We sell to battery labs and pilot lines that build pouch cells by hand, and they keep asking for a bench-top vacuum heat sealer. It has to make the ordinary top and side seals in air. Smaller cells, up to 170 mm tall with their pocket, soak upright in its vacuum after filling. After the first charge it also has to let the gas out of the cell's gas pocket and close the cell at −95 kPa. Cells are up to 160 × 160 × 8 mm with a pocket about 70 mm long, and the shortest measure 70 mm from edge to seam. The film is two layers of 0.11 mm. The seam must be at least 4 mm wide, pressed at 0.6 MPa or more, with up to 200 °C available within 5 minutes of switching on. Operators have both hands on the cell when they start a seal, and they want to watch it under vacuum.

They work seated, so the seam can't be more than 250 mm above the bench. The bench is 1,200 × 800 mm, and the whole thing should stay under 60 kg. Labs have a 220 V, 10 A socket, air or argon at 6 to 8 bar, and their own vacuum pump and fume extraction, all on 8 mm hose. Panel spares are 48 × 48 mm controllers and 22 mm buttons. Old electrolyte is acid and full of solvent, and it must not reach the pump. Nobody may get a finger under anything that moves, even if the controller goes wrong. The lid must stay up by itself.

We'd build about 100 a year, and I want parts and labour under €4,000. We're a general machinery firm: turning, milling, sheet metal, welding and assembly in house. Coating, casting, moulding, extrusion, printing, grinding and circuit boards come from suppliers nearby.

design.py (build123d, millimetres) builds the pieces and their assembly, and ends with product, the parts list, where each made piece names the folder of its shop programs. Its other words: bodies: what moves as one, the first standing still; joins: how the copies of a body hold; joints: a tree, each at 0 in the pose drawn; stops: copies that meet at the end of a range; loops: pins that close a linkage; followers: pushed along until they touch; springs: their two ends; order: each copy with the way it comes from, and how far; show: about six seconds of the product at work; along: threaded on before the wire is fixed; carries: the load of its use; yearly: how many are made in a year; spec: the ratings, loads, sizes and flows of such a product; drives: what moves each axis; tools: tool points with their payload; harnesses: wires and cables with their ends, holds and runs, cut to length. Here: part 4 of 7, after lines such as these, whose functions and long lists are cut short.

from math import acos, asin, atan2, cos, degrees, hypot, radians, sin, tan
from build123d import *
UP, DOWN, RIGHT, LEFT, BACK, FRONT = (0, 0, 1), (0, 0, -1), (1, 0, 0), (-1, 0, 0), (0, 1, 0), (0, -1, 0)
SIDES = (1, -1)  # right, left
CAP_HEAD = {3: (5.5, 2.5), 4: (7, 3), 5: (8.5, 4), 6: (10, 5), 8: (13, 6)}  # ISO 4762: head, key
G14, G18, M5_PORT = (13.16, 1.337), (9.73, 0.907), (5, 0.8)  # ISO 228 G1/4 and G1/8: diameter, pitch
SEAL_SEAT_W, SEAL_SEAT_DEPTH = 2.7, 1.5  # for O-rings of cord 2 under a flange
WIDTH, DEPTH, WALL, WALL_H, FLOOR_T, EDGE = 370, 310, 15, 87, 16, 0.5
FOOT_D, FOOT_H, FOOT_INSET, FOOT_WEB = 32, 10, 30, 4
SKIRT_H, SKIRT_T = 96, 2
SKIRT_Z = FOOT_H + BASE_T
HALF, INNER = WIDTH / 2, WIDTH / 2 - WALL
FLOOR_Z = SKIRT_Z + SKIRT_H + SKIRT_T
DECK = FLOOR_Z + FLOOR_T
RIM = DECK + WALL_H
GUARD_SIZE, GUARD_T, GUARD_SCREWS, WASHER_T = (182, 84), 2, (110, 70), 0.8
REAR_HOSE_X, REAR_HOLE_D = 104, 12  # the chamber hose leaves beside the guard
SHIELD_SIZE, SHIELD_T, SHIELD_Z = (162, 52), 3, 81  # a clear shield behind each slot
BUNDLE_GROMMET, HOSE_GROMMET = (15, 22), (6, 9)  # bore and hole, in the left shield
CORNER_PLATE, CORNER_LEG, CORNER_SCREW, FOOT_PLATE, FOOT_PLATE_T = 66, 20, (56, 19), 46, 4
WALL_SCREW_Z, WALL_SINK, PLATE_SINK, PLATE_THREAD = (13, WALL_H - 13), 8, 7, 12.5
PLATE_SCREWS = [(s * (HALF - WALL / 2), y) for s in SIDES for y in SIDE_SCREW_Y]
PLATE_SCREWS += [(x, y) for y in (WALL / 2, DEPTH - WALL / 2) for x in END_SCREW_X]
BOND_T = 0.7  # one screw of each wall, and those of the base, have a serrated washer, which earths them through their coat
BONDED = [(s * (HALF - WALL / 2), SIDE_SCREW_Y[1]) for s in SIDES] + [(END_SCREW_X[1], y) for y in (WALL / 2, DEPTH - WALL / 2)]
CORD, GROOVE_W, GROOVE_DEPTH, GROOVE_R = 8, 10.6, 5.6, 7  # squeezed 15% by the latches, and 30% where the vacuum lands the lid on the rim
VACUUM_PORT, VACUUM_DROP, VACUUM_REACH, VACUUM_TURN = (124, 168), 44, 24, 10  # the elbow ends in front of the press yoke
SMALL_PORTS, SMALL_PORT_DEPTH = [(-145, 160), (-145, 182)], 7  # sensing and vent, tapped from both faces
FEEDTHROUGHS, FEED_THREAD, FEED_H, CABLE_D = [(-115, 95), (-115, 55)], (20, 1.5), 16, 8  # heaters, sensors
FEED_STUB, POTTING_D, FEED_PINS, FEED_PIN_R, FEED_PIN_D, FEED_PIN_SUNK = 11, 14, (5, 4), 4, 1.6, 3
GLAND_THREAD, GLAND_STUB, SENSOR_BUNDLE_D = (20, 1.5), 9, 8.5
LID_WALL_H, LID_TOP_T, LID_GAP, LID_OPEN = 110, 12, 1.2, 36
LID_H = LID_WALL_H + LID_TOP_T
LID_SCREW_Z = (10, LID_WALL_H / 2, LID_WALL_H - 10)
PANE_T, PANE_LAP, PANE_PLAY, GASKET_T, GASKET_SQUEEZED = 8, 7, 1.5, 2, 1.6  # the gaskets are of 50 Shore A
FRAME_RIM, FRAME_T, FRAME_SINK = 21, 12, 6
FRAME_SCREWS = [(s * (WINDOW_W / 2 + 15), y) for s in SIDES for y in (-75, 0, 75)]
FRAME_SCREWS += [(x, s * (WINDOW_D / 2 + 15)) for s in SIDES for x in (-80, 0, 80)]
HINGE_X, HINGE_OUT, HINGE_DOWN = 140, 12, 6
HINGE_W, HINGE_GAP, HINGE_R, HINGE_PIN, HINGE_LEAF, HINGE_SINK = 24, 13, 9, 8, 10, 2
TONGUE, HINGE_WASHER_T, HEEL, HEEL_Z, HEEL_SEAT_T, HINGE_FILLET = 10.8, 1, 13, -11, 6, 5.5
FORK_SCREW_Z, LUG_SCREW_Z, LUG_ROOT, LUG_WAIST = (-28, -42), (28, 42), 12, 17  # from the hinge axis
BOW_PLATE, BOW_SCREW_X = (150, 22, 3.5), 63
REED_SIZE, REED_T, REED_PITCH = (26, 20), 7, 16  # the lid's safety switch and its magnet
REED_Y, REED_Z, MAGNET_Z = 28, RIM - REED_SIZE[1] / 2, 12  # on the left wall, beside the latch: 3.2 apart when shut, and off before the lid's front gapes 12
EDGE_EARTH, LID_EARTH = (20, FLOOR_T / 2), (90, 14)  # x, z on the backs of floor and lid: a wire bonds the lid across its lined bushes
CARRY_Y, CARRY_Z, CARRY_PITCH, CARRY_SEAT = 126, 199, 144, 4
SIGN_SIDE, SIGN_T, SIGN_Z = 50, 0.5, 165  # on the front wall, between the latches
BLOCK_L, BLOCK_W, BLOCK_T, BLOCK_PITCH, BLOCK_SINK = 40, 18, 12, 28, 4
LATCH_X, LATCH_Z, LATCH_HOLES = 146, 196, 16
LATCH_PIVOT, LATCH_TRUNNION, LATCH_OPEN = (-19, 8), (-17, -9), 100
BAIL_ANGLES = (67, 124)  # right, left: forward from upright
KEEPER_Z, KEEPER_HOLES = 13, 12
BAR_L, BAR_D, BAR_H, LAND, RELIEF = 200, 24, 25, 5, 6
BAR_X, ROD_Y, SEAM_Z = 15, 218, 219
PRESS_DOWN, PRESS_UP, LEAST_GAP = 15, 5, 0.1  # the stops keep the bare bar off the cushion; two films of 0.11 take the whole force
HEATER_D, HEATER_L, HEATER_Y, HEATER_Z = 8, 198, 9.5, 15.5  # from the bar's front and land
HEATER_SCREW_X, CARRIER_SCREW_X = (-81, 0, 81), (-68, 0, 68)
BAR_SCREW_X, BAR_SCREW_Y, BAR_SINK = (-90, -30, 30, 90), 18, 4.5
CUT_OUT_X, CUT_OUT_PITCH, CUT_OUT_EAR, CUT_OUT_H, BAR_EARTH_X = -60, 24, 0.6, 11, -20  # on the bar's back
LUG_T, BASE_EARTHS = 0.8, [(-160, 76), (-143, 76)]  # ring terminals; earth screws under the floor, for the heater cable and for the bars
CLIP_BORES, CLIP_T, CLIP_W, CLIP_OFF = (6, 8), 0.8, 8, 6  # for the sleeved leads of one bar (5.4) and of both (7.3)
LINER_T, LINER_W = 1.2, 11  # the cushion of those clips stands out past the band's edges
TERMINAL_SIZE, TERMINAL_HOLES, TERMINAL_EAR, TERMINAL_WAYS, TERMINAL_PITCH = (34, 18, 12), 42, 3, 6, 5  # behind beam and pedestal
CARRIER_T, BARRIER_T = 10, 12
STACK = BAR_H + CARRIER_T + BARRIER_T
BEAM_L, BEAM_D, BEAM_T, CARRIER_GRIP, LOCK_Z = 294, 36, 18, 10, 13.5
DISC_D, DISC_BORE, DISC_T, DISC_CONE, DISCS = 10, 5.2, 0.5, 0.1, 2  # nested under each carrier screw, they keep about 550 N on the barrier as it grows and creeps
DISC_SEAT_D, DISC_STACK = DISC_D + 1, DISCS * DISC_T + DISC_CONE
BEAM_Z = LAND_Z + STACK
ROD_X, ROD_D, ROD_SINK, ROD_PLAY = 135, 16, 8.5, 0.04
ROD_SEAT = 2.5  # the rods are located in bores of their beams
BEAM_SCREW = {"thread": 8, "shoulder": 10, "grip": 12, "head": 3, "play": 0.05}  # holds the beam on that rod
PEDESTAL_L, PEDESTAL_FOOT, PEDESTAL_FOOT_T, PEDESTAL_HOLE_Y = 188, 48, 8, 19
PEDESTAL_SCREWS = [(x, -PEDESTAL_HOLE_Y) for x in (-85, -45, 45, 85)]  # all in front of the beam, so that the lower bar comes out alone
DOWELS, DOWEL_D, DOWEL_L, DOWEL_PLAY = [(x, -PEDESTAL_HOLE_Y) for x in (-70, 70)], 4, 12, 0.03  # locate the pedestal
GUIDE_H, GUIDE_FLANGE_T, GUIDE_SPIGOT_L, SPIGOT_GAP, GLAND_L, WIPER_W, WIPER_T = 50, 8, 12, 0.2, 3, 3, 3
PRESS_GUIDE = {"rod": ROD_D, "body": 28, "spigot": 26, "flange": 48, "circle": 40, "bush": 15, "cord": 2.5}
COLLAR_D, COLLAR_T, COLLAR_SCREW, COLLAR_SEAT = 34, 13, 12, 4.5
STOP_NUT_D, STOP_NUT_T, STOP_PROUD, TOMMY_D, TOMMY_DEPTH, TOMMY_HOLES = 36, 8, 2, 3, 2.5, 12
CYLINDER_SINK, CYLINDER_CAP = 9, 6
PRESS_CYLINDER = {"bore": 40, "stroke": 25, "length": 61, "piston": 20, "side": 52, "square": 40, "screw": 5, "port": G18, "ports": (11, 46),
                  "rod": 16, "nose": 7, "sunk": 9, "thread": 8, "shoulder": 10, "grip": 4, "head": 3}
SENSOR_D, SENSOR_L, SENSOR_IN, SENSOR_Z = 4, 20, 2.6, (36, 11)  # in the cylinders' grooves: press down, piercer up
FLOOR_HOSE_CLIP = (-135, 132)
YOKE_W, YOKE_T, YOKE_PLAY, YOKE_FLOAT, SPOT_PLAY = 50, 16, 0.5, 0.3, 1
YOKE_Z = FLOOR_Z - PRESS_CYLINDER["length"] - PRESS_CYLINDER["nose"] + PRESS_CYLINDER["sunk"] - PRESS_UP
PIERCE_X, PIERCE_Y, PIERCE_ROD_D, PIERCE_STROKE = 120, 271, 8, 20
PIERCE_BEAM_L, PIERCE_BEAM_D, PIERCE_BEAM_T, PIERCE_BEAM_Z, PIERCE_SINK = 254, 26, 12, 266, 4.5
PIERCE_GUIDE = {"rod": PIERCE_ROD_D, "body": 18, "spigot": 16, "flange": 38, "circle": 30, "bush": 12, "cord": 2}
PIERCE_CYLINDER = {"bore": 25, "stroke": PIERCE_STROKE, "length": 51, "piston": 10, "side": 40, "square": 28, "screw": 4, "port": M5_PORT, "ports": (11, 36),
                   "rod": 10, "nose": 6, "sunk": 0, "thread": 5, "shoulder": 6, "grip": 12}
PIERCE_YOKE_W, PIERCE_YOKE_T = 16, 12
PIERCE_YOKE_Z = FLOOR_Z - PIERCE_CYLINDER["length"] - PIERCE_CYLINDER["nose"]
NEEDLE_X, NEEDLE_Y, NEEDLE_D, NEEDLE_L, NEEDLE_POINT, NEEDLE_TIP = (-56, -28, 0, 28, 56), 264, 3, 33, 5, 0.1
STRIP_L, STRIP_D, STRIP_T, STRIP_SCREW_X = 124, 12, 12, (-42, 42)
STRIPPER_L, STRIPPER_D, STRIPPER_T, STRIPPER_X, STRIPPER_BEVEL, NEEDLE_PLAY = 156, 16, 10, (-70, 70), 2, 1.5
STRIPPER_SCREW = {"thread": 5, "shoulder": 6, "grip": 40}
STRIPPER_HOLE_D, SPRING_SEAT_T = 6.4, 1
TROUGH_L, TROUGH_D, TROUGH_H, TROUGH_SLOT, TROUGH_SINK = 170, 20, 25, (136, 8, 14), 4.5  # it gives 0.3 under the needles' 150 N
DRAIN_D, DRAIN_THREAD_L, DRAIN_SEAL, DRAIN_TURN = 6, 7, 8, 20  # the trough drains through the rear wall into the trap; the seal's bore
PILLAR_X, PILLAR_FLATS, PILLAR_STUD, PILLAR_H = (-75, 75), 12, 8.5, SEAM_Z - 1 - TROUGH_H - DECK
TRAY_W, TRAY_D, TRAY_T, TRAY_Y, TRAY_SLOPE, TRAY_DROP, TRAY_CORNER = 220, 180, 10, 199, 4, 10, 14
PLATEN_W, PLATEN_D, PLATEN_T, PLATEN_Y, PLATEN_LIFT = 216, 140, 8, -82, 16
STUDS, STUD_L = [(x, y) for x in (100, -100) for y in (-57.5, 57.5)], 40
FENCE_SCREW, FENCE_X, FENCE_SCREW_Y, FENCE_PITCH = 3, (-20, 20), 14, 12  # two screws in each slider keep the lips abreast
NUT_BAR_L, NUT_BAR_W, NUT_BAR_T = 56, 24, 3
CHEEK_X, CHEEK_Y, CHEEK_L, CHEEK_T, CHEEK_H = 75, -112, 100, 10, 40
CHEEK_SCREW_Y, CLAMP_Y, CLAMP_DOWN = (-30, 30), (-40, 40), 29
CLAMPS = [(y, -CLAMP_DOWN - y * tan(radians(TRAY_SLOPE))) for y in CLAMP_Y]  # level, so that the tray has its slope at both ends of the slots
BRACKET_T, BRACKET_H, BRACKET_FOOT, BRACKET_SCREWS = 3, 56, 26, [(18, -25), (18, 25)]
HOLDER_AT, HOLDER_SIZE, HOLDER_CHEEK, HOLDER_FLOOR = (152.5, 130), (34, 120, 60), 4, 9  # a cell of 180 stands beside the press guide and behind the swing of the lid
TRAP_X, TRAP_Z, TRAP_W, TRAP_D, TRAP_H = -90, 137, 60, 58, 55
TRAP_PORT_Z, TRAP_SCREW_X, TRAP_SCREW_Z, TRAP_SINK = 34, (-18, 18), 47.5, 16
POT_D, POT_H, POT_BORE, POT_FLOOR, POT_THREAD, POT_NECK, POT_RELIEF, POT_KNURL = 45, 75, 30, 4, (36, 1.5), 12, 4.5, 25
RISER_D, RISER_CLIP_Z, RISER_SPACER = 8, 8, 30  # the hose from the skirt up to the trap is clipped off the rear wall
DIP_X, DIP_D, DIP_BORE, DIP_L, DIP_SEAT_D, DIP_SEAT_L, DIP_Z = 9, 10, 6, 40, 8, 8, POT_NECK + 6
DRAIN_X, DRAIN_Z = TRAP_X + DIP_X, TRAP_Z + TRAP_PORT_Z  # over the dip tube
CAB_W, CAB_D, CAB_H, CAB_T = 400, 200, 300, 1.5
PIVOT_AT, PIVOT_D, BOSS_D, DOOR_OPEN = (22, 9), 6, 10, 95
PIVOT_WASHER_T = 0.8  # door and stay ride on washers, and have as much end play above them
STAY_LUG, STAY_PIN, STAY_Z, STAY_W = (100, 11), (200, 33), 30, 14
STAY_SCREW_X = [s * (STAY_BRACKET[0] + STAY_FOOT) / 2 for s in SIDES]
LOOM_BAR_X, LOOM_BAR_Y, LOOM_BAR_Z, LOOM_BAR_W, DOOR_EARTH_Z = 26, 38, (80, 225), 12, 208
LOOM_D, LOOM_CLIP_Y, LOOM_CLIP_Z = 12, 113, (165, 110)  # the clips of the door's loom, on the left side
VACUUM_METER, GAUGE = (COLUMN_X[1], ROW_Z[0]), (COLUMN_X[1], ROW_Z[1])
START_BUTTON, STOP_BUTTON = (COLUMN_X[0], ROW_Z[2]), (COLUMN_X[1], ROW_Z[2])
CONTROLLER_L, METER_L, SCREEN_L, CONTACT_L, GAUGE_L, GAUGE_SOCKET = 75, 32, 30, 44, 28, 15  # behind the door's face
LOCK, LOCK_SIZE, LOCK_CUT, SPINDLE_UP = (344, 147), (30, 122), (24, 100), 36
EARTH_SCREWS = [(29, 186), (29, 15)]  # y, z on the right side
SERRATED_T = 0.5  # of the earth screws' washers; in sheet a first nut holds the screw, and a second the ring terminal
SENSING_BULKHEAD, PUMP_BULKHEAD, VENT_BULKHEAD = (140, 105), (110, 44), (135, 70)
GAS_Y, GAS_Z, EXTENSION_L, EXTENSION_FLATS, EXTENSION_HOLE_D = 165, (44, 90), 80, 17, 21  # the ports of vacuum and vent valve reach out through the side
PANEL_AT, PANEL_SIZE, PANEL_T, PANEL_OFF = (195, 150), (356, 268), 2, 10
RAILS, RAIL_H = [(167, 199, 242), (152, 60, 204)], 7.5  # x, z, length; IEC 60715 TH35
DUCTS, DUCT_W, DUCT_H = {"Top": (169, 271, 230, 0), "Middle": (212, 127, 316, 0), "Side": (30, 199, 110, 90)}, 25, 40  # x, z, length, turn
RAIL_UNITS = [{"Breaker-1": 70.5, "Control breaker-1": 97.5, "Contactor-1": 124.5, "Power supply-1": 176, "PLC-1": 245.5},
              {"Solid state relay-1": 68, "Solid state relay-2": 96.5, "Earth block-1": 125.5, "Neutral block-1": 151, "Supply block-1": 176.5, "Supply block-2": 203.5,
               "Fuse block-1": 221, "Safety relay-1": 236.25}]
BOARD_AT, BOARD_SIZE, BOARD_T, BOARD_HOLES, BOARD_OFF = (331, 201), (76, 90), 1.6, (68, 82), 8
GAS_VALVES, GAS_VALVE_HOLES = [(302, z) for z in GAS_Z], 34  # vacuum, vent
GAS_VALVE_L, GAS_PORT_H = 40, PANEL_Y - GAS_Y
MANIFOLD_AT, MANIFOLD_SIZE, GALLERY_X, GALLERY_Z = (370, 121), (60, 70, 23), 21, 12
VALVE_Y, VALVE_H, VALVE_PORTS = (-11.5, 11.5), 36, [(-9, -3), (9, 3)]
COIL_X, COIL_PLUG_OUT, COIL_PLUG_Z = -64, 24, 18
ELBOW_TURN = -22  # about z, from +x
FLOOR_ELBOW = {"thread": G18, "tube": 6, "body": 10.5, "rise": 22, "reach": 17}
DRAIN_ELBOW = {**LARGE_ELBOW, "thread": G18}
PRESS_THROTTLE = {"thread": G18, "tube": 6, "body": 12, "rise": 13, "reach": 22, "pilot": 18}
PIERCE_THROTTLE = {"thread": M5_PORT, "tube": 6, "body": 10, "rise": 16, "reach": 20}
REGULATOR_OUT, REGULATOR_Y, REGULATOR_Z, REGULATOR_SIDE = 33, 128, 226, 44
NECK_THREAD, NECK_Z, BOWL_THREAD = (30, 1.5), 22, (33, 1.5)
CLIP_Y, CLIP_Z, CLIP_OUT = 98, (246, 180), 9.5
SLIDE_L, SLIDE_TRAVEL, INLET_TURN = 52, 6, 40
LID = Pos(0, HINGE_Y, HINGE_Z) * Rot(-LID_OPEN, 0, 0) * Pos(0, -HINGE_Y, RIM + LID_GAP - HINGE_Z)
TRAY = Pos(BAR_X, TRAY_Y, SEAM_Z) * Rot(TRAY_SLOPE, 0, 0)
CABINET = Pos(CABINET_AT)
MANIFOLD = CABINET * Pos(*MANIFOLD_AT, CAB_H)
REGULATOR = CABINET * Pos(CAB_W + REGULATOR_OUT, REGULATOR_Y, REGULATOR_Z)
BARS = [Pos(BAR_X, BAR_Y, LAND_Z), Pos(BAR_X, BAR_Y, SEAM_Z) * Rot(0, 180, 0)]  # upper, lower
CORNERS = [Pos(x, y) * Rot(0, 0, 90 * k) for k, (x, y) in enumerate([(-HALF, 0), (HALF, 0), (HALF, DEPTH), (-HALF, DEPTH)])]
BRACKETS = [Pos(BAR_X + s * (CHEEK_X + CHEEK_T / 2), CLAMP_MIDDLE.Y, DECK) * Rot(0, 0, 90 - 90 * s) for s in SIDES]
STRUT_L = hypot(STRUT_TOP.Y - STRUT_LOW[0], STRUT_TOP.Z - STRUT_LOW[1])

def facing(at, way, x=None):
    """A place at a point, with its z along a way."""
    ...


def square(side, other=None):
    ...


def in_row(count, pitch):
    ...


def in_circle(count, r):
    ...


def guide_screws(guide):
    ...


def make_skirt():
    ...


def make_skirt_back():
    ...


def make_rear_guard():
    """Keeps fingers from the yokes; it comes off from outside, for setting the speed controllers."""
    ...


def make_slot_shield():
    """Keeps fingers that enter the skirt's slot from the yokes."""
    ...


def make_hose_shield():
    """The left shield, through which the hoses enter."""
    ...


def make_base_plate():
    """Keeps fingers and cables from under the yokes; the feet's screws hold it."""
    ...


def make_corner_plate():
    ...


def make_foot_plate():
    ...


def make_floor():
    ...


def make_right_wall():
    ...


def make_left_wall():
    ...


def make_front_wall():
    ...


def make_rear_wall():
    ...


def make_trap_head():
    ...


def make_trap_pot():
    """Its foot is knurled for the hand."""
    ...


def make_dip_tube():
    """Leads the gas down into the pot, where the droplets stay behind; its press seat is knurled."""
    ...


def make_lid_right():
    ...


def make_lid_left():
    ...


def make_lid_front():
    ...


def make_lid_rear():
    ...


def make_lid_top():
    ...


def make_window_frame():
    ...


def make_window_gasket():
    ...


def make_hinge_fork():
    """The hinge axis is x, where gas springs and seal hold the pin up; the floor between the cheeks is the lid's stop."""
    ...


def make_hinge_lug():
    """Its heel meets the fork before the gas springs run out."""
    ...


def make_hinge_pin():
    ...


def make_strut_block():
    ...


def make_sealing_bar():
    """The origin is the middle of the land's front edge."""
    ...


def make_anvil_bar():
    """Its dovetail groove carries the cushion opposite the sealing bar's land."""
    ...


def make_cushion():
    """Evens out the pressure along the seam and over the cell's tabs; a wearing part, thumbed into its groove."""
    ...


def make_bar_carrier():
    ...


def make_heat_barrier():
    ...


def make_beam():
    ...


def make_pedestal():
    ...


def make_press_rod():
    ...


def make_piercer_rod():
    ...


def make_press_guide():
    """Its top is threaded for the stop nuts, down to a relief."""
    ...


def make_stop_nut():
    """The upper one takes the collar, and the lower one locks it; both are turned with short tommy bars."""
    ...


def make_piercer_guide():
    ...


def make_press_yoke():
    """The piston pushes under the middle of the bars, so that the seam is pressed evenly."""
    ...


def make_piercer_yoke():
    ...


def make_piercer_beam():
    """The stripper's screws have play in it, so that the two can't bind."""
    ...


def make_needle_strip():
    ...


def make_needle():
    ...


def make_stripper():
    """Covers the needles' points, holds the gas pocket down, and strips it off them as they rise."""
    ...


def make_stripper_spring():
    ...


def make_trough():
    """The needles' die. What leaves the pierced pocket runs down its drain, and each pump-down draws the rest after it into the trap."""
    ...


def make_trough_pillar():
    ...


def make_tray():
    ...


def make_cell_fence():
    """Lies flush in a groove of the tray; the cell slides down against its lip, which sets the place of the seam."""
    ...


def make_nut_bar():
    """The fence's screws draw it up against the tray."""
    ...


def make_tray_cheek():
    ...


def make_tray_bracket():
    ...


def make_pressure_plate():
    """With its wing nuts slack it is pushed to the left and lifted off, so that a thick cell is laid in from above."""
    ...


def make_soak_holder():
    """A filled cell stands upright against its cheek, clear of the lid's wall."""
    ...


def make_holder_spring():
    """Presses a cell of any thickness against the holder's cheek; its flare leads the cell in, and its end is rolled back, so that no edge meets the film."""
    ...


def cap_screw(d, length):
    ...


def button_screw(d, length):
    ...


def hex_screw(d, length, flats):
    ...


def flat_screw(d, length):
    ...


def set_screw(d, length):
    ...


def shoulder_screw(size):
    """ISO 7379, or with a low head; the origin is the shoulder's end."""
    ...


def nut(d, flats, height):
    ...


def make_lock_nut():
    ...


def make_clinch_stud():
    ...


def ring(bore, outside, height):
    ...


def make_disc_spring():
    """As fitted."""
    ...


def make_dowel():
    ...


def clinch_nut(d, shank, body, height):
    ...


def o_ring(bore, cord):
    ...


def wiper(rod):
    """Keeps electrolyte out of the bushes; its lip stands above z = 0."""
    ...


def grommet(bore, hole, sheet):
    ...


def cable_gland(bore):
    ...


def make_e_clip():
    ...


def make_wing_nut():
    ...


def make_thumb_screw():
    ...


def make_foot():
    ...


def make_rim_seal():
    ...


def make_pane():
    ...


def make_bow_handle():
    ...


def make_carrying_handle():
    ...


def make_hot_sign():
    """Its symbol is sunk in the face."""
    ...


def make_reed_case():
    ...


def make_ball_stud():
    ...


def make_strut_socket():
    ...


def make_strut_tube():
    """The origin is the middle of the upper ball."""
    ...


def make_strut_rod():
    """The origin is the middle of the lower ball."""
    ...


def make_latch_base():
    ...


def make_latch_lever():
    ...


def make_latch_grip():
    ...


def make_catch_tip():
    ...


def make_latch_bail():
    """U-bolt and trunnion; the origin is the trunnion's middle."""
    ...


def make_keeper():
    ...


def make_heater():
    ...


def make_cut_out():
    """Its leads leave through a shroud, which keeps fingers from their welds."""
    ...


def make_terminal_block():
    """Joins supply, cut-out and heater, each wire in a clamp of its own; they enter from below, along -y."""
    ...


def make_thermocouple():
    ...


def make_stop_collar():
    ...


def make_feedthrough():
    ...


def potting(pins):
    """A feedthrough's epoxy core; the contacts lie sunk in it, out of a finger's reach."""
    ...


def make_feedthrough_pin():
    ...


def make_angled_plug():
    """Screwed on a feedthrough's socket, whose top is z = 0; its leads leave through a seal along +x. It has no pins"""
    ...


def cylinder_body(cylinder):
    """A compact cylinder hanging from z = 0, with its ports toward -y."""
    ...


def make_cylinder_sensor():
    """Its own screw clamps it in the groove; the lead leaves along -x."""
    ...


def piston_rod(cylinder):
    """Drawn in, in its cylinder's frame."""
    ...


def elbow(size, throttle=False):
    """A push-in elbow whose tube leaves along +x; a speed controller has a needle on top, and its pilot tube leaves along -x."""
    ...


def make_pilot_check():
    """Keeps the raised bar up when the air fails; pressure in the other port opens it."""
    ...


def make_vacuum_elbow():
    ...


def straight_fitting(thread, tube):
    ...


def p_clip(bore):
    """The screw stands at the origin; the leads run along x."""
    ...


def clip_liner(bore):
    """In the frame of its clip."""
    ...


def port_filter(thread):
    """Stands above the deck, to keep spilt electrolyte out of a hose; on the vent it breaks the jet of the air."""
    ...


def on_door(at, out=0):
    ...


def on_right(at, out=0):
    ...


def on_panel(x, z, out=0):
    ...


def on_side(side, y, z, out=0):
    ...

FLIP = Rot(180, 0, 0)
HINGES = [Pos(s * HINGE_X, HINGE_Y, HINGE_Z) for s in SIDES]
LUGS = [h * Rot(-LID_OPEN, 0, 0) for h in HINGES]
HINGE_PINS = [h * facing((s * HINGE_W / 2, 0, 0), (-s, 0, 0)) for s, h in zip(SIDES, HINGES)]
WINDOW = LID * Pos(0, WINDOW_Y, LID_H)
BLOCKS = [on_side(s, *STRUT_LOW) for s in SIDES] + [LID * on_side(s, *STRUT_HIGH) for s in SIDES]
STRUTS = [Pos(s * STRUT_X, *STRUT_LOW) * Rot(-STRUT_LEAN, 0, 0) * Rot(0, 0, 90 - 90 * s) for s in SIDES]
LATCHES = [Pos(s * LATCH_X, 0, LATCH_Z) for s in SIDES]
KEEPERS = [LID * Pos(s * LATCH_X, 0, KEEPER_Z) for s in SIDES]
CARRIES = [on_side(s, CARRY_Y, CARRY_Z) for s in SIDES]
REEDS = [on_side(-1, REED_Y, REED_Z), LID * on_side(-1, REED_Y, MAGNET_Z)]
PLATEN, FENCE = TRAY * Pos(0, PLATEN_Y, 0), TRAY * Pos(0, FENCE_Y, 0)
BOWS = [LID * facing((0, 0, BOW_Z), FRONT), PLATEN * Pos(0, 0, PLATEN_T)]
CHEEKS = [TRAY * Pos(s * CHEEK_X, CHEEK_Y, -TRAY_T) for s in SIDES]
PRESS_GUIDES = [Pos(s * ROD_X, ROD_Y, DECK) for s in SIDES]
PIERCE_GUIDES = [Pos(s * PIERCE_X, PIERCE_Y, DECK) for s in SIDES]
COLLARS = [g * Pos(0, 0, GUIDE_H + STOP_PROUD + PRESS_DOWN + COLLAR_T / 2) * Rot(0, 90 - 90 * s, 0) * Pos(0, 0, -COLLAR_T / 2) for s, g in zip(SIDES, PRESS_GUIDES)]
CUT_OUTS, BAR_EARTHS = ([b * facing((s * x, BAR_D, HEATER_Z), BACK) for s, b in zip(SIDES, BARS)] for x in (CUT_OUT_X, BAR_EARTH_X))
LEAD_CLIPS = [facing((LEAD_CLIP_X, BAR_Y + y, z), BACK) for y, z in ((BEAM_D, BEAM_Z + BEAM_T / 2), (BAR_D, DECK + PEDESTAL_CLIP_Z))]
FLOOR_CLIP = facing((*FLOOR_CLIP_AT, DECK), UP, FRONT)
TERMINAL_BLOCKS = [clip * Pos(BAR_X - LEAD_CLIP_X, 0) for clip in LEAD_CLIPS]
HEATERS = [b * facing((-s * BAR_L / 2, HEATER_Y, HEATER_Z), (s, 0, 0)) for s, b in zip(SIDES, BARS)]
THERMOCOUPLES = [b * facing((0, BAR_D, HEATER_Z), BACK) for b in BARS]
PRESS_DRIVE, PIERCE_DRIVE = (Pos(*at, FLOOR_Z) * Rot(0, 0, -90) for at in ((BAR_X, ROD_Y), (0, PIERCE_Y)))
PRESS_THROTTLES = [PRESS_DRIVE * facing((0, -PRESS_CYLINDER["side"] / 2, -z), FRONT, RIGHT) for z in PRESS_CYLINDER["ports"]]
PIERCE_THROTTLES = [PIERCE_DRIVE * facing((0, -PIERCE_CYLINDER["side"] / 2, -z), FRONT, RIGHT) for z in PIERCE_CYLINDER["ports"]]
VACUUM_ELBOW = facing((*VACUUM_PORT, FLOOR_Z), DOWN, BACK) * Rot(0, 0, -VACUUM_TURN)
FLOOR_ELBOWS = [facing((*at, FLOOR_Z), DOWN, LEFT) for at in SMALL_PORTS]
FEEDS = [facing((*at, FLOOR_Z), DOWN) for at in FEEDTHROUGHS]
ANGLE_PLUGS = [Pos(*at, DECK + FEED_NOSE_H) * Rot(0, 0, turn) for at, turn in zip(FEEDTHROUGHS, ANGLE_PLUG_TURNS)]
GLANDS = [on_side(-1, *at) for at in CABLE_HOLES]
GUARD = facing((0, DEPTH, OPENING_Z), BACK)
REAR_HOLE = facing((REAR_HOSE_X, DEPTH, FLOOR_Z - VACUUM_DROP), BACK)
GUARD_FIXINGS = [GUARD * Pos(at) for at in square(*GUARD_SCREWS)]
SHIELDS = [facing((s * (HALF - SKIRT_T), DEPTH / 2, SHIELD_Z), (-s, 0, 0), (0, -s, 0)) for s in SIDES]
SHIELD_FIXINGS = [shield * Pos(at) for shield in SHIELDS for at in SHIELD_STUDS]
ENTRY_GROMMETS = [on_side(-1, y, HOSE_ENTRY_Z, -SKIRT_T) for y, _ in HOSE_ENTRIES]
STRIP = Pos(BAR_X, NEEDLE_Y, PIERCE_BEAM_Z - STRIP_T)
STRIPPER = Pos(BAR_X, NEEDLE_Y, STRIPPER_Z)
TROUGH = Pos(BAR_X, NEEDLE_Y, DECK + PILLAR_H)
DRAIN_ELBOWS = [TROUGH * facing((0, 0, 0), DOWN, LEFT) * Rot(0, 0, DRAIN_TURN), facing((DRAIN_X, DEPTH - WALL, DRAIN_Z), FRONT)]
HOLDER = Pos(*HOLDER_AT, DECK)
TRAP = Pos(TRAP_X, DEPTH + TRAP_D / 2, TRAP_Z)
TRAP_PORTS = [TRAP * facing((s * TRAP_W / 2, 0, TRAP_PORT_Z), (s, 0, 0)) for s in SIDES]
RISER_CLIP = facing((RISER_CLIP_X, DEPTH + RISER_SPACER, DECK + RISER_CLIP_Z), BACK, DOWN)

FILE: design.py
BOSSES = [CABINET * Pos(*PIVOT_AT, CAB_T), CABINET * Pos(*PIVOT_AT, CAB_H - CAB_T) * FLIP]
SPINDLE = on_door(LOCK) * Pos(0, SPINDLE_UP)
BUTTONS = [on_door(START_BUTTON), on_door(STOP_BUTTON, 1)]
BULKHEADS = {"Small bulkhead-1": on_right(SENSING_BULKHEAD), "Large bulkhead-1": on_right(PUMP_BULKHEAD), "Large bulkhead-2": on_right(VENT_BULKHEAD)}
SMALL_BULKHEAD, *LARGE_BULKHEADS = BULKHEADS.values()
BOARD = on_panel(*BOARD_AT, BOARD_OFF - PANEL_T)
ON_RAIL = {copy: on_panel(x, z, RAIL_H) for (_, z, _), row in zip(RAILS, RAIL_UNITS) for copy, x in row.items()}
DUCT_PLACES = {name: on_panel(x, z) * Rot(0, 0, turn) for name, (x, z, _, turn) in DUCTS.items()}
GAS_PORTS = {(k, s): on_panel(*at) * facing((s * GAS_VALVE_L / 2, 0, GAS_PORT_H), (s, 0, 0), UP) for k, at in enumerate(GAS_VALVES, 1) for s in SIDES}
GAS_FITTINGS = [GAS_PORTS[k, 1] * Pos(0, 0, EXTENSION_L) for k in (1, 2)]
DOOR_ELBOWS = [CABINET * facing((x, y, z), BACK, UP) for (x, z), y in ((VACUUM_METER, METER_L), (GAUGE, GAUGE_L + GAUGE_SOCKET))]
STAY_PIVOTS = [CABINET * Pos(*at, STAY_Z) for at in (STAY_LUG, STAY_PIN)]
STAY = STAY_PIVOTS[0] * facing((0, 0, PIVOT_WASHER_T), UP, tuple(Vector(STAY_PIN) - Vector(STAY_LUG)))
STAY_SCREWS = [CABINET * Pos(STAY_PIN[0] + x, STAY_PIN[1]) for x in STAY_SCREW_X]
EARTHS = [*[on_right(at) for at in EARTH_SCREWS], on_door((LOOM_BAR_X, DOOR_EARTH_Z), CAB_T - LOOM_BAR_Y)]
FLOOR_EARTHS = [facing((*at, FLOOR_Z), DOWN) for at in BASE_EARTHS]
BASE_SCREWS = [c * Pos(*CORNER_SCREW, SKIRT_Z + SKIRT_H) * FLIP for c in CORNERS]
LID_EARTHS = [frame * facing((x, DEPTH, z), BACK) for frame, (x, z) in ((Pos(0, 0, FLOOR_Z), EDGE_EARTH), (LID, LID_EARTH))]
CYLINDER_SENSORS = [drive * Pos(SENSOR_IN - size["side"] / 2, 0, -z)
                    for drive, size, z in zip((PRESS_DRIVE * Rot(0, 0, 180), PIERCE_DRIVE), (PRESS_CYLINDER, PIERCE_CYLINDER), SENSOR_Z)]
TIE_MOUNTS = {  # each with the copy that it sticks to
    **{name: ("Floor-1", facing((*at, FLOOR_Z), DOWN, FRONT)) for name, at in (("rear", (-78, 244)), ("front", (-76, 112)))},
    "skirt": ("Skirt-1", on_side(-1, REED_Y, 76) * Rot(0, 0, 90)),
    "wall": ("Left wall-1", on_side(-1, REED_Y, 166) * Rot(0, 0, 90)),
    **{f"floor{k}": ("Cabinet bottom-1", CABINET * Pos(*at, CAB_T)) for k, at in enumerate([(200, 75), (305, 62), (295, 90)], 1)},
    **{f"drop{k}": ("Cabinet bottom-1", CABINET * facing((x, 121, CAB_T), UP, FRONT)) for k, x in enumerate((168, 258), 1)},
    **{f"roof{k}": ("Cabinet top-1", CABINET * Pos(x, 82, CAB_H - CAB_T) * FLIP) for k, x in enumerate((150, 290), 1)},
    **{name: ("Door-1", on_door(at, -CAB_T) * FLIP * Rot(0, 0, turn))
       for name, at, turn in (("door_tie", (85, 268), 0), ("gauge_tie", (165, 235), 90), ("screen_tie", (195, 128), 0))},
}
LOOM_CLIPS = [CABINET * facing((CAB_T, LOOM_CLIP_Y, z), RIGHT, DOWN) for z in LOOM_CLIP_Z]
VALVES = [MANIFOLD * Pos(0, y, MANIFOLD_SIZE[2]) for y in VALVE_Y]
VALVE_ELBOWS = [v * Pos(x, y, VALVE_H) * Rot(0, 0, ELBOW_TURN) for v in VALVES for x, y in VALVE_PORTS]
COIL_PLUGS = [v * Pos(COIL_X, 0, VALVE_H) for v in VALVES]
GALLERIES = {(k, s): MANIFOLD * facing((k * GALLERY_X, s * MANIFOLD_SIZE[1] / 2, GALLERY_Z), (0, s, 0)) for k in (-1, 0, 1) for s in SIDES}
HANGER = REGULATOR * Pos(-REGULATOR_OUT, 0, NECK_Z)
GAUGE_FITTING = REGULATOR * facing((-REGULATOR_SIDE / 2, 0, 0), LEFT)
HOSE_CLIPS = [*[on_right((CLIP_Y, z)) for z in CLIP_Z], facing((*FLOOR_HOSE_CLIP, FLOOR_Z), DOWN, BACK)]
SLIDE = REGULATOR * facing((0, -REGULATOR_SIDE / 2, 0), FRONT)
AIR_ELBOWS = [SLIDE * Pos(0, 0, SLIDE_L) * Rot(0, 0, INLET_TURN), REGULATOR * facing((0, REGULATOR_SIDE / 2, 0), BACK, UP), GALLERIES[0, 1]]

if __name__ == "__main__":
    def each(places, piece):
        return [place * piece for place in places]

    assembly = Compound(children=[
        Pos(0, 0, FLOOR_Z) * make_floor(),  # Floor-1
        Pos(HALF, 0, DECK) * make_right_wall(),  # Right wall-1
        Pos(-HALF, 0, DECK) * make_left_wall(),  # Left wall-1
        Pos(0, 0, DECK) * make_front_wall(),  # Front wall-1
        Pos(0, DEPTH, DECK) * make_rear_wall(),  # Rear wall-1
        *each([on_side(s, y, DECK + z, -WALL_SINK) for s in SIDES for y in (WALL / 2, DEPTH - WALL / 2) for z in WALL_SCREW_Z], cap_screw(6, 16)),  # Wall screw
        *each([Pos(*at, FLOOR_Z + PLATE_SINK - BOND_T * (at in BONDED)) * FLIP for at in PLATE_SCREWS], cap_screw(6, 20)),  # Floor screw
        *each([Pos(*at, FLOOR_Z + PLATE_SINK) * FLIP for at in BONDED] + [LID * Pos(*at, LID_H - PLATE_SINK) for at in BONDED] + BASE_SCREWS, ring(6.4, 10, BOND_T)),  # Bonding washer
        Pos(0, DEPTH / 2, RIM - GROOVE_DEPTH + CORD / 2) * make_rim_seal(),  # Rim seal-1
        Pos(0, 0, SKIRT_Z) * make_skirt(),  # Skirt-1
        Pos(0, DEPTH, SKIRT_Z) * make_skirt_back(),  # Skirt back-1
        *each([c * Pos(0, 0, SKIRT_Z + SKIRT_H) for c in CORNERS], make_corner_plate()),  # Corner plate
        *each([c * Pos(0, 0, SKIRT_Z) for c in CORNERS], make_foot_plate()),  # Foot plate
        *each([c * Pos(FOOT_INSET, FOOT_INSET, SKIRT_Z + FOOT_PLATE_T) for c in CORNERS], clinch_nut(6, 8.7, 11, 4)),  # Foot nut
        Pos(0, 0, FOOT_H) * make_base_plate(),  # Base plate-1
        *each([c * Pos(FOOT_INSET, FOOT_INSET, FOOT_H) for c in CORNERS], make_foot()),  # Foot
        *each([c * Pos(FOOT_INSET, FOOT_INSET, FOOT_H - FOOT_WEB) * FLIP for c in CORNERS], button_screw(6, 16)),  # Foot screw
        *each([p * Pos(0, 0, BOND_T) for p in BASE_SCREWS], cap_screw(6, 10)),  # Base screw
        GLANDS[0] * cable_gland(CABLE_D),  # Cable gland-1

        GLANDS[1] * cable_gland(SENSOR_BUNDLE_D),  # Sensor gland-1
        *each([g * Pos(0, 0, -SKIRT_T) * FLIP for g in GLANDS], nut(GLAND_THREAD[0], 26, 5)),  # Gland nut
        SHIELDS[0] * make_slot_shield(),  # Slot shield-1
        SHIELDS[1] * make_hose_shield(),  # Hose shield-1
        *each([p * Pos(0, 0, -SKIRT_T) for p in SHIELD_FIXINGS], make_clinch_stud()),  # Shield stud
        *each([p * Pos(0, 0, SHIELD_T) for p in SHIELD_FIXINGS], ring(4.3, 9, WASHER_T)),  # Shield washer
        *each([p * Pos(0, 0, SHIELD_T + WASHER_T) for p in SHIELD_FIXINGS], make_lock_nut()),  # Shield nut
        ENTRY_GROMMETS[0] * grommet(*BUNDLE_GROMMET, SHIELD_T),  # Bundle grommet-1
        *each(ENTRY_GROMMETS[1:], grommet(*HOSE_GROMMET, SHIELD_T)),  # Hose grommet
        GUARD * make_rear_guard(),  # Rear guard-1
        REAR_HOLE * grommet(RISER_D, REAR_HOLE_D, SKIRT_T),  # Guard grommet-1
        *each([g * Pos(0, 0, GUARD_T + WASHER_T) for g in GUARD_FIXINGS], button_screw(4, 10)),  # Guard screw
        *each([g * Pos(0, 0, GUARD_T) for g in GUARD_FIXINGS], ring(4.3, 9, WASHER_T)),  # Guard washer
        *each([g * Pos(0, 0, -SKIRT_T) * FLIP for g in GUARD_FIXINGS], clinch_nut(4, 5.4, 7.9, 2)),  # Guard nut
        *each(CARRIES, make_carrying_handle()),  # Carrying handle
        *each([c * Pos(s * CARRY_PITCH / 2, 0, CARRY_SEAT) for c in CARRIES for s in SIDES], cap_screw(6, 12)),  # Carrying screw
        facing((0, 0, SIGN_Z), FRONT) * make_hot_sign(),  # Hot surface sign-1
        VACUUM_ELBOW * make_vacuum_elbow(),  # Vacuum elbow-1
        *each(FLOOR_ELBOWS, elbow(FLOOR_ELBOW)),  # Floor elbow
        *each([Pos(*at, DECK) for at in SMALL_PORTS], port_filter(G18)),  # Port filter
        Pos(*VACUUM_PORT, DECK) * port_filter(G14),  # Vacuum filter-1
        FEEDS[0] * make_feedthrough(),  # Feedthrough-1
        FEEDS[0] * potting(FEED_PINS[0]),  # Potting-1
        *each([FEEDS[0] * Pos(at) for at in in_circle(FEED_PINS[0], FEED_PIN_R)], make_feedthrough_pin()),  # Feedthrough pin
        ANGLE_PLUGS[0] * make_angled_plug(),  # Power plug-1
        FEEDS[1] * make_feedthrough(),  # Signal feedthrough-1
        FEEDS[1] * potting(FEED_PINS[1]),  # Signal potting-1
        *each([FEEDS[1] * Pos(at) for at in in_circle(FEED_PINS[1], FEED_PIN_R)], make_feedthrough_pin()),  # Signal pin
        ANGLE_PLUGS[1] * make_angled_plug(),  # Signal plug-1
        TRAP * make_trap_head(),  # Trap head-1
        TRAP * make_trap_pot(),  # Trap pot-1
        TRAP * Pos(DIP_X, 0, DIP_Z) * make_dip_tube(),  # Dip tube-1
        TRAP * Pos(0, 0, SEAL_SEAT_DEPTH / 2) * o_ring(POT_THREAD[0], 2),  # Trap seal-1
        facing((DRAIN_X, DEPTH + SEAL_SEAT_DEPTH / 2, DRAIN_Z), BACK) * o_ring(DRAIN_SEAL, 2),  # Drain seal-1
        *each([TRAP * facing((x, TRAP_D / 2 - TRAP_SINK, TRAP_SCREW_Z), BACK) for x in TRAP_SCREW_X], cap_screw(5, 50)),  # Trap screw
        *each(TRAP_PORTS, straight_fitting(G14, 8)),  # Trap fitting
        RISER_CLIP * FLIP * ring(4.3, 8, RISER_SPACER),  # Riser spacer-1
        RISER_CLIP * p_clip(RISER_D),  # Riser clip-1
        RISER_CLIP * Pos(0, 0, CLIP_T) * cap_screw(4, 40),  # Riser screw-1

        LID * Pos(HALF, 0, 0) * make_lid_right(),  # Lid right-1
        LID * Pos(-HALF, 0, 0) * make_lid_left(),  # Lid left-1
        LID * make_lid_front(),  # Lid front-1
        LID * Pos(0, DEPTH, 0) * make_lid_rear(),  # Lid rear-1
        LID * Pos(0, 0, LID_WALL_H) * make_lid_top(),  # Lid top-1
        *each([LID * on_side(s, y, z, -WALL_SINK) for s in SIDES for y in (WALL / 2, DEPTH - WALL / 2) for z in LID_SCREW_Z], cap_screw(6, 16)),  # Lid screw
        *each([LID * Pos(*at, LID_H - PLATE_SINK + BOND_T * (at in BONDED)) for at in PLATE_SCREWS], cap_screw(6, 16)),  # Top screw
        *each([WINDOW * Pos(0, 0, z) for z in (-GASKET_SQUEEZED, PANE_T + GASKET_SQUEEZED - GASKET_T)], make_window_gasket()),  # Window gasket
        WINDOW * make_pane(),  # Pane-1
        WINDOW * make_window_frame(),  # Window frame-1
        *each([WINDOW * Pos(x, y, FRAME_T - FRAME_SINK) for x, y in FRAME_SCREWS], cap_screw(4, 12)),  # Window screw
        *each(BOWS, make_bow_handle()),  # Bow handle
        *each([b * Pos(s * BOW_SCREW_X, 0, BOW_PLATE[2]) for b in BOWS for s in SIDES], flat_screw(5, 10)),  # Handle screw
        *each(HINGES, make_hinge_fork()),  # Hinge fork
        *each(LUGS, make_hinge_lug()),  # Hinge lug
        *each([h * facing((-4, 0, 0), RIGHT) for h in LUGS], ring(HINGE_PIN, HINGE_PIN + 2, 8)),  # Hinge bush
        *each([h * facing((s * (TONGUE / 2 + 0.05), 0, 0), (s, 0, 0)) for h in HINGES for s in SIDES], ring(HINGE_PIN + 0.2, 16, HINGE_WASHER_T)),  # Hinge washer
        *each(HINGE_PINS, make_hinge_pin()),  # Hinge pin
        *each([p * Pos(0, 0, HINGE_W + 0.22) for p in HINGE_PINS], make_e_clip()),  # Hinge clip
        *each([h * facing((0, HINGE_LEAF - HINGE_OUT - HINGE_SINK, z), BACK) for h in HINGES for z in FORK_SCREW_Z], cap_screw(5, 16)),  # Fork screw
        *each([h * facing((0, HINGE_LEAF - HINGE_OUT - HINGE_SINK, z), BACK) for h in LUGS for z in LUG_SCREW_Z], cap_screw(5, 16)),  # Lug screw
        *each(BLOCKS, make_strut_block()),  # Strut block
        *each([b * Pos(s * BLOCK_PITCH / 2, 0, BLOCK_T - BLOCK_SINK) for b in BLOCKS for s in SIDES], cap_screw(4, 16)),  # Block screw
        *each([b * Pos(0, 0, BLOCK_T) for b in BLOCKS], make_ball_stud()),  # Ball stud
        *each(STRUTS, make_strut_rod()),  # Strut rod
        *each([s * Pos(0, 0, STRUT_L) for s in STRUTS], make_strut_tube()),  # Strut tube
        *each([s * Pos(0, 0, STRUT_L) for s in STRUTS], make_strut_socket()),  # Strut socket
        *each(LATCHES, make_latch_base()),  # Latch base
        *each(LATCHES, make_latch_lever()),  # Latch lever
        *each(LATCHES, make_latch_grip()),  # Latch grip
        *each(LATCHES, make_catch_tip()),  # Catch tip
        *each([p * Pos(0, *LATCH_TRUNNION) * Rot(a, 0, 0) for p, a in zip(LATCHES, BAIL_ANGLES)], make_latch_bail()),  # Latch bail
        *each([p * facing((u, -2, v), FRONT) for p in LATCHES for u, v in square(LATCH_HOLES)], button_screw(4, 8)),  # Latch screw
        *each(KEEPERS, make_keeper()),  # Keeper
        *each([k * facing((0, -2, s * KEEPER_HOLES / 2), FRONT) for k in KEEPERS for s in SIDES], button_screw(4, 8)),  # Keeper screw
        REEDS[0] * make_reed_case(),  # Lid sensor-1
        REEDS[1] * make_reed_case(),  # Sensor magnet-1
        *each([r * Pos(s * REED_PITCH / 2, 0, REED_T) for r in REEDS for s in SIDES], button_screw(3, 12)),  # Sensor screw
        *each([e * Pos(0, 0, LUG_T + SERRATED_T) for e in LID_EARTHS], button_screw(4, 8)),  # Lid earth screw

        *each(PRESS_GUIDES, make_press_guide()),  # Press guide
        *each([g * Pos(0, 0, z) for z in (GUIDE_H - WIPER_T - PRESS_GUIDE["bush"], GLAND_L - GUIDE_SPIGOT_L) for g in PRESS_GUIDES], ring(ROD_D, ROD_D + 2, PRESS_GUIDE["bush"])),  # Large bush
        *each([g * Pos(0, 0, GLAND_L / 2 - GUIDE_SPIGOT_L) for g in PRESS_GUIDES], o_ring(ROD_D - 0.5, PRESS_GUIDE["cord"])),  # Large rod seal
        *each([g * Pos(0, 0, -SEAL_SEAT_DEPTH / 2) for g in PRESS_GUIDES], o_ring(PRESS_GUIDE["spigot"], 2)),  # Large flange seal
        *each([g * Pos(0, 0, GUIDE_H) for g in PRESS_GUIDES], wiper(ROD_D)),  # Large wiper
        *each(PIERCE_GUIDES, make_piercer_guide()),  # Piercer guide
        *each([g * Pos(0, 0, z) for z in (GUIDE_H - WIPER_T - PIERCE_GUIDE["bush"], GLAND_L - GUIDE_SPIGOT_L) for g in PIERCE_GUIDES], ring(PIERCE_ROD_D, PIERCE_ROD_D + 2, PIERCE_GUIDE["bush"])),  # Small bush
        *each([g * Pos(0, 0, GLAND_L / 2 - GUIDE_SPIGOT_L) for g in PIERCE_GUIDES], o_ring(PIERCE_ROD_D - 0.5, PIERCE_GUIDE["cord"])),  # Small rod seal
        *each([g * Pos(0, 0, -SEAL_SEAT_DEPTH / 2) for g in PIERCE_GUIDES], o_ring(PIERCE_GUIDE["spigot"], 2)),  # Small flange seal
        *each([g * Pos(0, 0, GUIDE_H) for g in PIERCE_GUIDES], wiper(PIERCE_ROD_D)),  # Small wiper
        *each([g * Pos(x, y, GUIDE_FLANGE_T) for places, size in ((PRESS_GUIDES, PRESS_GUIDE), (PIERCE_GUIDES, PIERCE_GUIDE)) for g in places for x, y in guide_screws(size)], cap_screw(4, 16)),  # Guide screw
        PRESS_DRIVE * cylinder_body(PRESS_CYLINDER),  # Press cylinder-1
        PRESS_DRIVE * Pos(0, 0, -PRESS_UP) * piston_rod(PRESS_CYLINDER),  # Press piston-1
        *each([PRESS_DRIVE * Pos(x, y, CYLINDER_SINK - PRESS_CYLINDER["length"]) * FLIP for x, y in square(PRESS_CYLINDER["square"])], cap_screw(5, 60)),  # Press cylinder screw
        PRESS_THROTTLES[0] * elbow(PRESS_THROTTLE, throttle=True),  # Press throttle-1
        PRESS_THROTTLES[1] * make_pilot_check(),  # Pilot check-1
        Pos(0, ROD_Y, YOKE_Z) * make_press_yoke(),  # Press yoke-1
        Pos(BAR_X, ROD_Y, YOKE_Z - PRESS_CYLINDER["sunk"]) * shoulder_screw(PRESS_CYLINDER),  # Press shoulder screw-1
        *each([Pos(s * ROD_X, ROD_Y, YOKE_Z) for s in SIDES], make_press_rod()),  # Press rod
        *each([Pos(ROD_X, ROD_Y, BEAM_Z + BEAM_T - ROD_SINK), *[Pos(s * ROD_X, ROD_Y, YOKE_Z - YOKE_T + ROD_SINK) * FLIP for s in SIDES]], cap_screw(8, 20)),  # Large rod screw
        Pos(-ROD_X, ROD_Y, BEAM_Z + ROD_SEAT) * FLIP * shoulder_screw(BEAM_SCREW),  # Beam shoulder screw-1
        *each([g * Pos(0, 0, GUIDE_H + STOP_PROUD - k * STOP_NUT_T) for k in (1, 2) for g in PRESS_GUIDES], make_stop_nut()),  # Stop nut
        *each(COLLARS, make_stop_collar()),  # Stop collar
        *each([c * facing((COLLAR_SCREW, -COLLAR_SEAT, COLLAR_T / 2), FRONT) for c in COLLARS], cap_screw(5, 12)),  # Collar screw
        Pos(0, ROD_Y, BEAM_Z) * make_beam(),  # Beam-1
        *each([facing((BAR_X + x, ROD_Y - CAP_HEAD[5][0] / 2 - 8, BEAM_Z + LOCK_Z), FRONT) for x in CARRIER_SCREW_X], set_screw(4, 8)),  # Lock screw
        Pos(BAR_X, ROD_Y, DECK) * make_pedestal(),  # Pedestal-1
        *each([Pos(BAR_X + x, ROD_Y + y, DECK - DOWEL_L / 2) for x, y in DOWELS], make_dowel()),  # Pedestal dowel
        *each([Pos(BAR_X + x, ROD_Y + y, DECK + PEDESTAL_FOOT_T) for x, y in PEDESTAL_SCREWS], cap_screw(5, 16)),  # Pedestal screw
        BARS[0] * make_sealing_bar(),  # Sealing bar-1
        BARS[1] * make_anvil_bar(),  # Anvil bar-1
        BARS[1] * make_cushion(),  # Cushion-1
        *each([b * Pos(0, 0, BAR_H) for b in BARS], make_bar_carrier()),  # Bar carrier
        *each([b * Pos(0, 0, BAR_H + CARRIER_T) for b in BARS], make_heat_barrier()),  # Heat barrier
        *each([b * Pos(x, BAR_SCREW_Y, BAR_H + CARRIER_T - BAR_SINK) for b in BARS for x in BAR_SCREW_X], cap_screw(4, 12)),  # Bar screw
        *each([b * Pos(x, BAR_D / 2, STACK + CARRIER_GRIP + k * DISC_T) for b in BARS for k in range(DISCS) for x in CARRIER_SCREW_X], make_disc_spring()),  # Disc spring
        *each([b * Pos(x, BAR_D / 2, STACK + CARRIER_GRIP + DISC_STACK) for b in BARS for x in CARRIER_SCREW_X], cap_screw(5, 30)),  # Carrier screw
        *each(HEATERS, make_heater()),  # Heater
        *each([b * facing((x, HEATER_Y - HEATER_D / 2 - 4.98, HEATER_Z), FRONT) for b in BARS for x in HEATER_SCREW_X], set_screw(3, 5)),  # Heater screw
        *each(THERMOCOUPLES, make_thermocouple()),  # Thermocouple
        *each(CUT_OUTS, make_cut_out()),  # Thermal cut-out
        *each([c * Pos(s * CUT_OUT_PITCH / 2, 0, CUT_OUT_EAR) for c in CUT_OUTS for s in SIDES], button_screw(3, 6)),  # Cut-out screw
        *each([e * Pos(0, 0, LUG_T) for e in BAR_EARTHS], ring(3.2, 6, SERRATED_T)),  # Bar earth washer
        *each([e * Pos(0, 0, LUG_T + SERRATED_T) for e in BAR_EARTHS], button_screw(3, 6)),  # Bar earth screw
        *each([e * Pos(0, 0, LUG_T + SERRATED_T) for e in FLOOR_EARTHS], button_screw(4, 8)),  # Floor earth screw
        *each(TERMINAL_BLOCKS, make_terminal_block()),  # Terminal block
        *each([t * Pos(s * TERMINAL_HOLES / 2, 0, TERMINAL_EAR) for t in TERMINAL_BLOCKS for s in SIDES], button_screw(3, 8)),  # Terminal screw
        *each(LEAD_CLIPS, p_clip(CLIP_BORES[0] + 2 * LINER_T)),  # Lead clip
        *each(LEAD_CLIPS, clip_liner(CLIP_BORES[0])),  # Lead clip liner
        FLOOR_CLIP * p_clip(CLIP_BORES[1] + 2 * LINER_T),  # Floor clip-1
        FLOOR_CLIP * clip_liner(CLIP_BORES[1]),  # Floor clip liner-1
        *each([c * Pos(0, 0, CLIP_T) for c in (*LEAD_CLIPS, FLOOR_CLIP)], button_screw(4, 8)),  # Clip screw

        PIERCE_DRIVE * cylinder_body(PIERCE_CYLINDER),  # Piercer cylinder-1
        PIERCE_DRIVE * piston_rod(PIERCE_CYLINDER),  # Piercer piston-1
        *each([PIERCE_DRIVE * Pos(x, y, CYLINDER_SINK - PIERCE_CYLINDER["length"]) * FLIP for x, y in square(PIERCE_CYLINDER["square"])], cap_screw(4, 50)),  # Piercer cylinder screw
        *each(PIERCE_THROTTLES, elbow(PIERCE_THROTTLE, throttle=True)),  # Piercer throttle
        *each(CYLINDER_SENSORS, make_cylinder_sensor()),  # Cylinder sensor
        Pos(0, PIERCE_Y, PIERCE_YOKE_Z) * make_piercer_yoke(),  # Piercer yoke-1
        Pos(0, PIERCE_Y, PIERCE_YOKE_Z) * shoulder_screw(PIERCE_CYLINDER),  # Piercer shoulder screw-1
        *each([Pos(s * PIERCE_X, PIERCE_Y, PIERCE_YOKE_Z) for s in SIDES], make_piercer_rod()),  # Piercer rod
        *each([Pos(s * PIERCE_X, PIERCE_Y) * end for end in (Pos(0, 0, PIERCE_BEAM_Z + PIERCE_BEAM_T - PIERCE_SINK), Pos(0, 0, PIERCE_YOKE_Z - PIERCE_YOKE_T + PIERCE_SINK) * FLIP) for s in SIDES], cap_screw(4, 16)),  # Small rod screw
        Pos(0, PIERCE_Y, PIERCE_BEAM_Z) * make_piercer_beam(),  # Piercer beam-1
        STRIP * make_needle_strip(),  # Needle strip-1
        *each([STRIP * Pos(x, 0, STRIP_T + PIERCE_BEAM_T - PIERCE_SINK) for x in STRIP_SCREW_X], cap_screw(4, 16)),  # Strip screw
        *each([STRIP * Pos(x, 0, STRIP_T) for x in NEEDLE_X], make_needle()),  # Needle
        *each([STRIP * facing((x, (NEEDLE_D - ROD_PLAY) / 2 + 5, STRIP_T / 2), BACK) for x in NEEDLE_X], set_screw(4, 5)),  # Needle screw
        *each([STRIP * Pos(x, 0, STRIP_T) * FLIP for x in STRIPPER_X], ring(6.4, 12, SPRING_SEAT_T)),  # Stripper washer
        *each([STRIPPER * Pos(x, 0) * FLIP for x in STRIPPER_X], shoulder_screw(STRIPPER_SCREW)),  # Stripper screw
        *each([STRIPPER * Pos(x, 0) for x in STRIPPER_X], make_stripper_spring()),  # Stripper spring
        STRIPPER * make_stripper(),  # Stripper-1
        *each([Pos(BAR_X + x, NEEDLE_Y, DECK) for x in PILLAR_X], make_trough_pillar()),  # Trough pillar
        TROUGH * make_trough(),  # Trough-1
        *each([TROUGH * Pos(x, 0, TROUGH_H - TROUGH_SINK) for x in PILLAR_X], cap_screw(4, 30)),  # Trough screw
        *each(DRAIN_ELBOWS, elbow(DRAIN_ELBOW)),  # Drain elbow

        *each(BRACKETS, make_tray_bracket()),  # Tray bracket
        *each([b * Pos(x, y, BRACKET_T) for b in BRACKETS for x, y in BRACKET_SCREWS], cap_screw(5, 12)),  # Bracket screw
        *each(CHEEKS, make_tray_cheek()),  # Tray cheek
        *each([c * facing((s * (CHEEK_T / 2 + BRACKET_T), *at), (s, 0, 0)) for s, c in zip(SIDES, CHEEKS) for at in CLAMPS], make_thumb_screw()),  # Thumb screw
        TRAY * make_tray(),  # Tray-1
        *each([c * Pos(0, y, TRAY_T) for c in CHEEKS for y in CHEEK_SCREW_Y], flat_screw(4, 20)),  # Tray screw
        *each([PLATEN * Pos(x, y, -TRAY_T) * FLIP for x, y in STUDS], hex_screw(4, STUD_L, 7)),  # Tray stud
        *each([FENCE * Pos(x, 0) for x in FENCE_X], make_cell_fence()),  # Cell fence
        FENCE * Pos(0, FENCE_SCREW_Y, -TRAY_T - NUT_BAR_T) * make_nut_bar(),  # Nut bar-1
        *each([FENCE * Pos(x, FENCE_SCREW_Y + y) for x in FENCE_X for y in in_row(2, FENCE_PITCH)], flat_screw(FENCE_SCREW, 16)),  # Fence screw
        PLATEN * make_pressure_plate(),  # Pressure plate-1
        *each([PLATEN * Pos(x, y, PLATEN_T) * Rot(0, 0, 90) for x, y in STUDS], make_wing_nut()),  # Wing nut
        HOLDER * make_soak_holder(),  # Soak holder-1
        HOLDER * Pos(0, 0, HOLDER_FLOOR) * make_holder_spring(),  # Holder spring-1
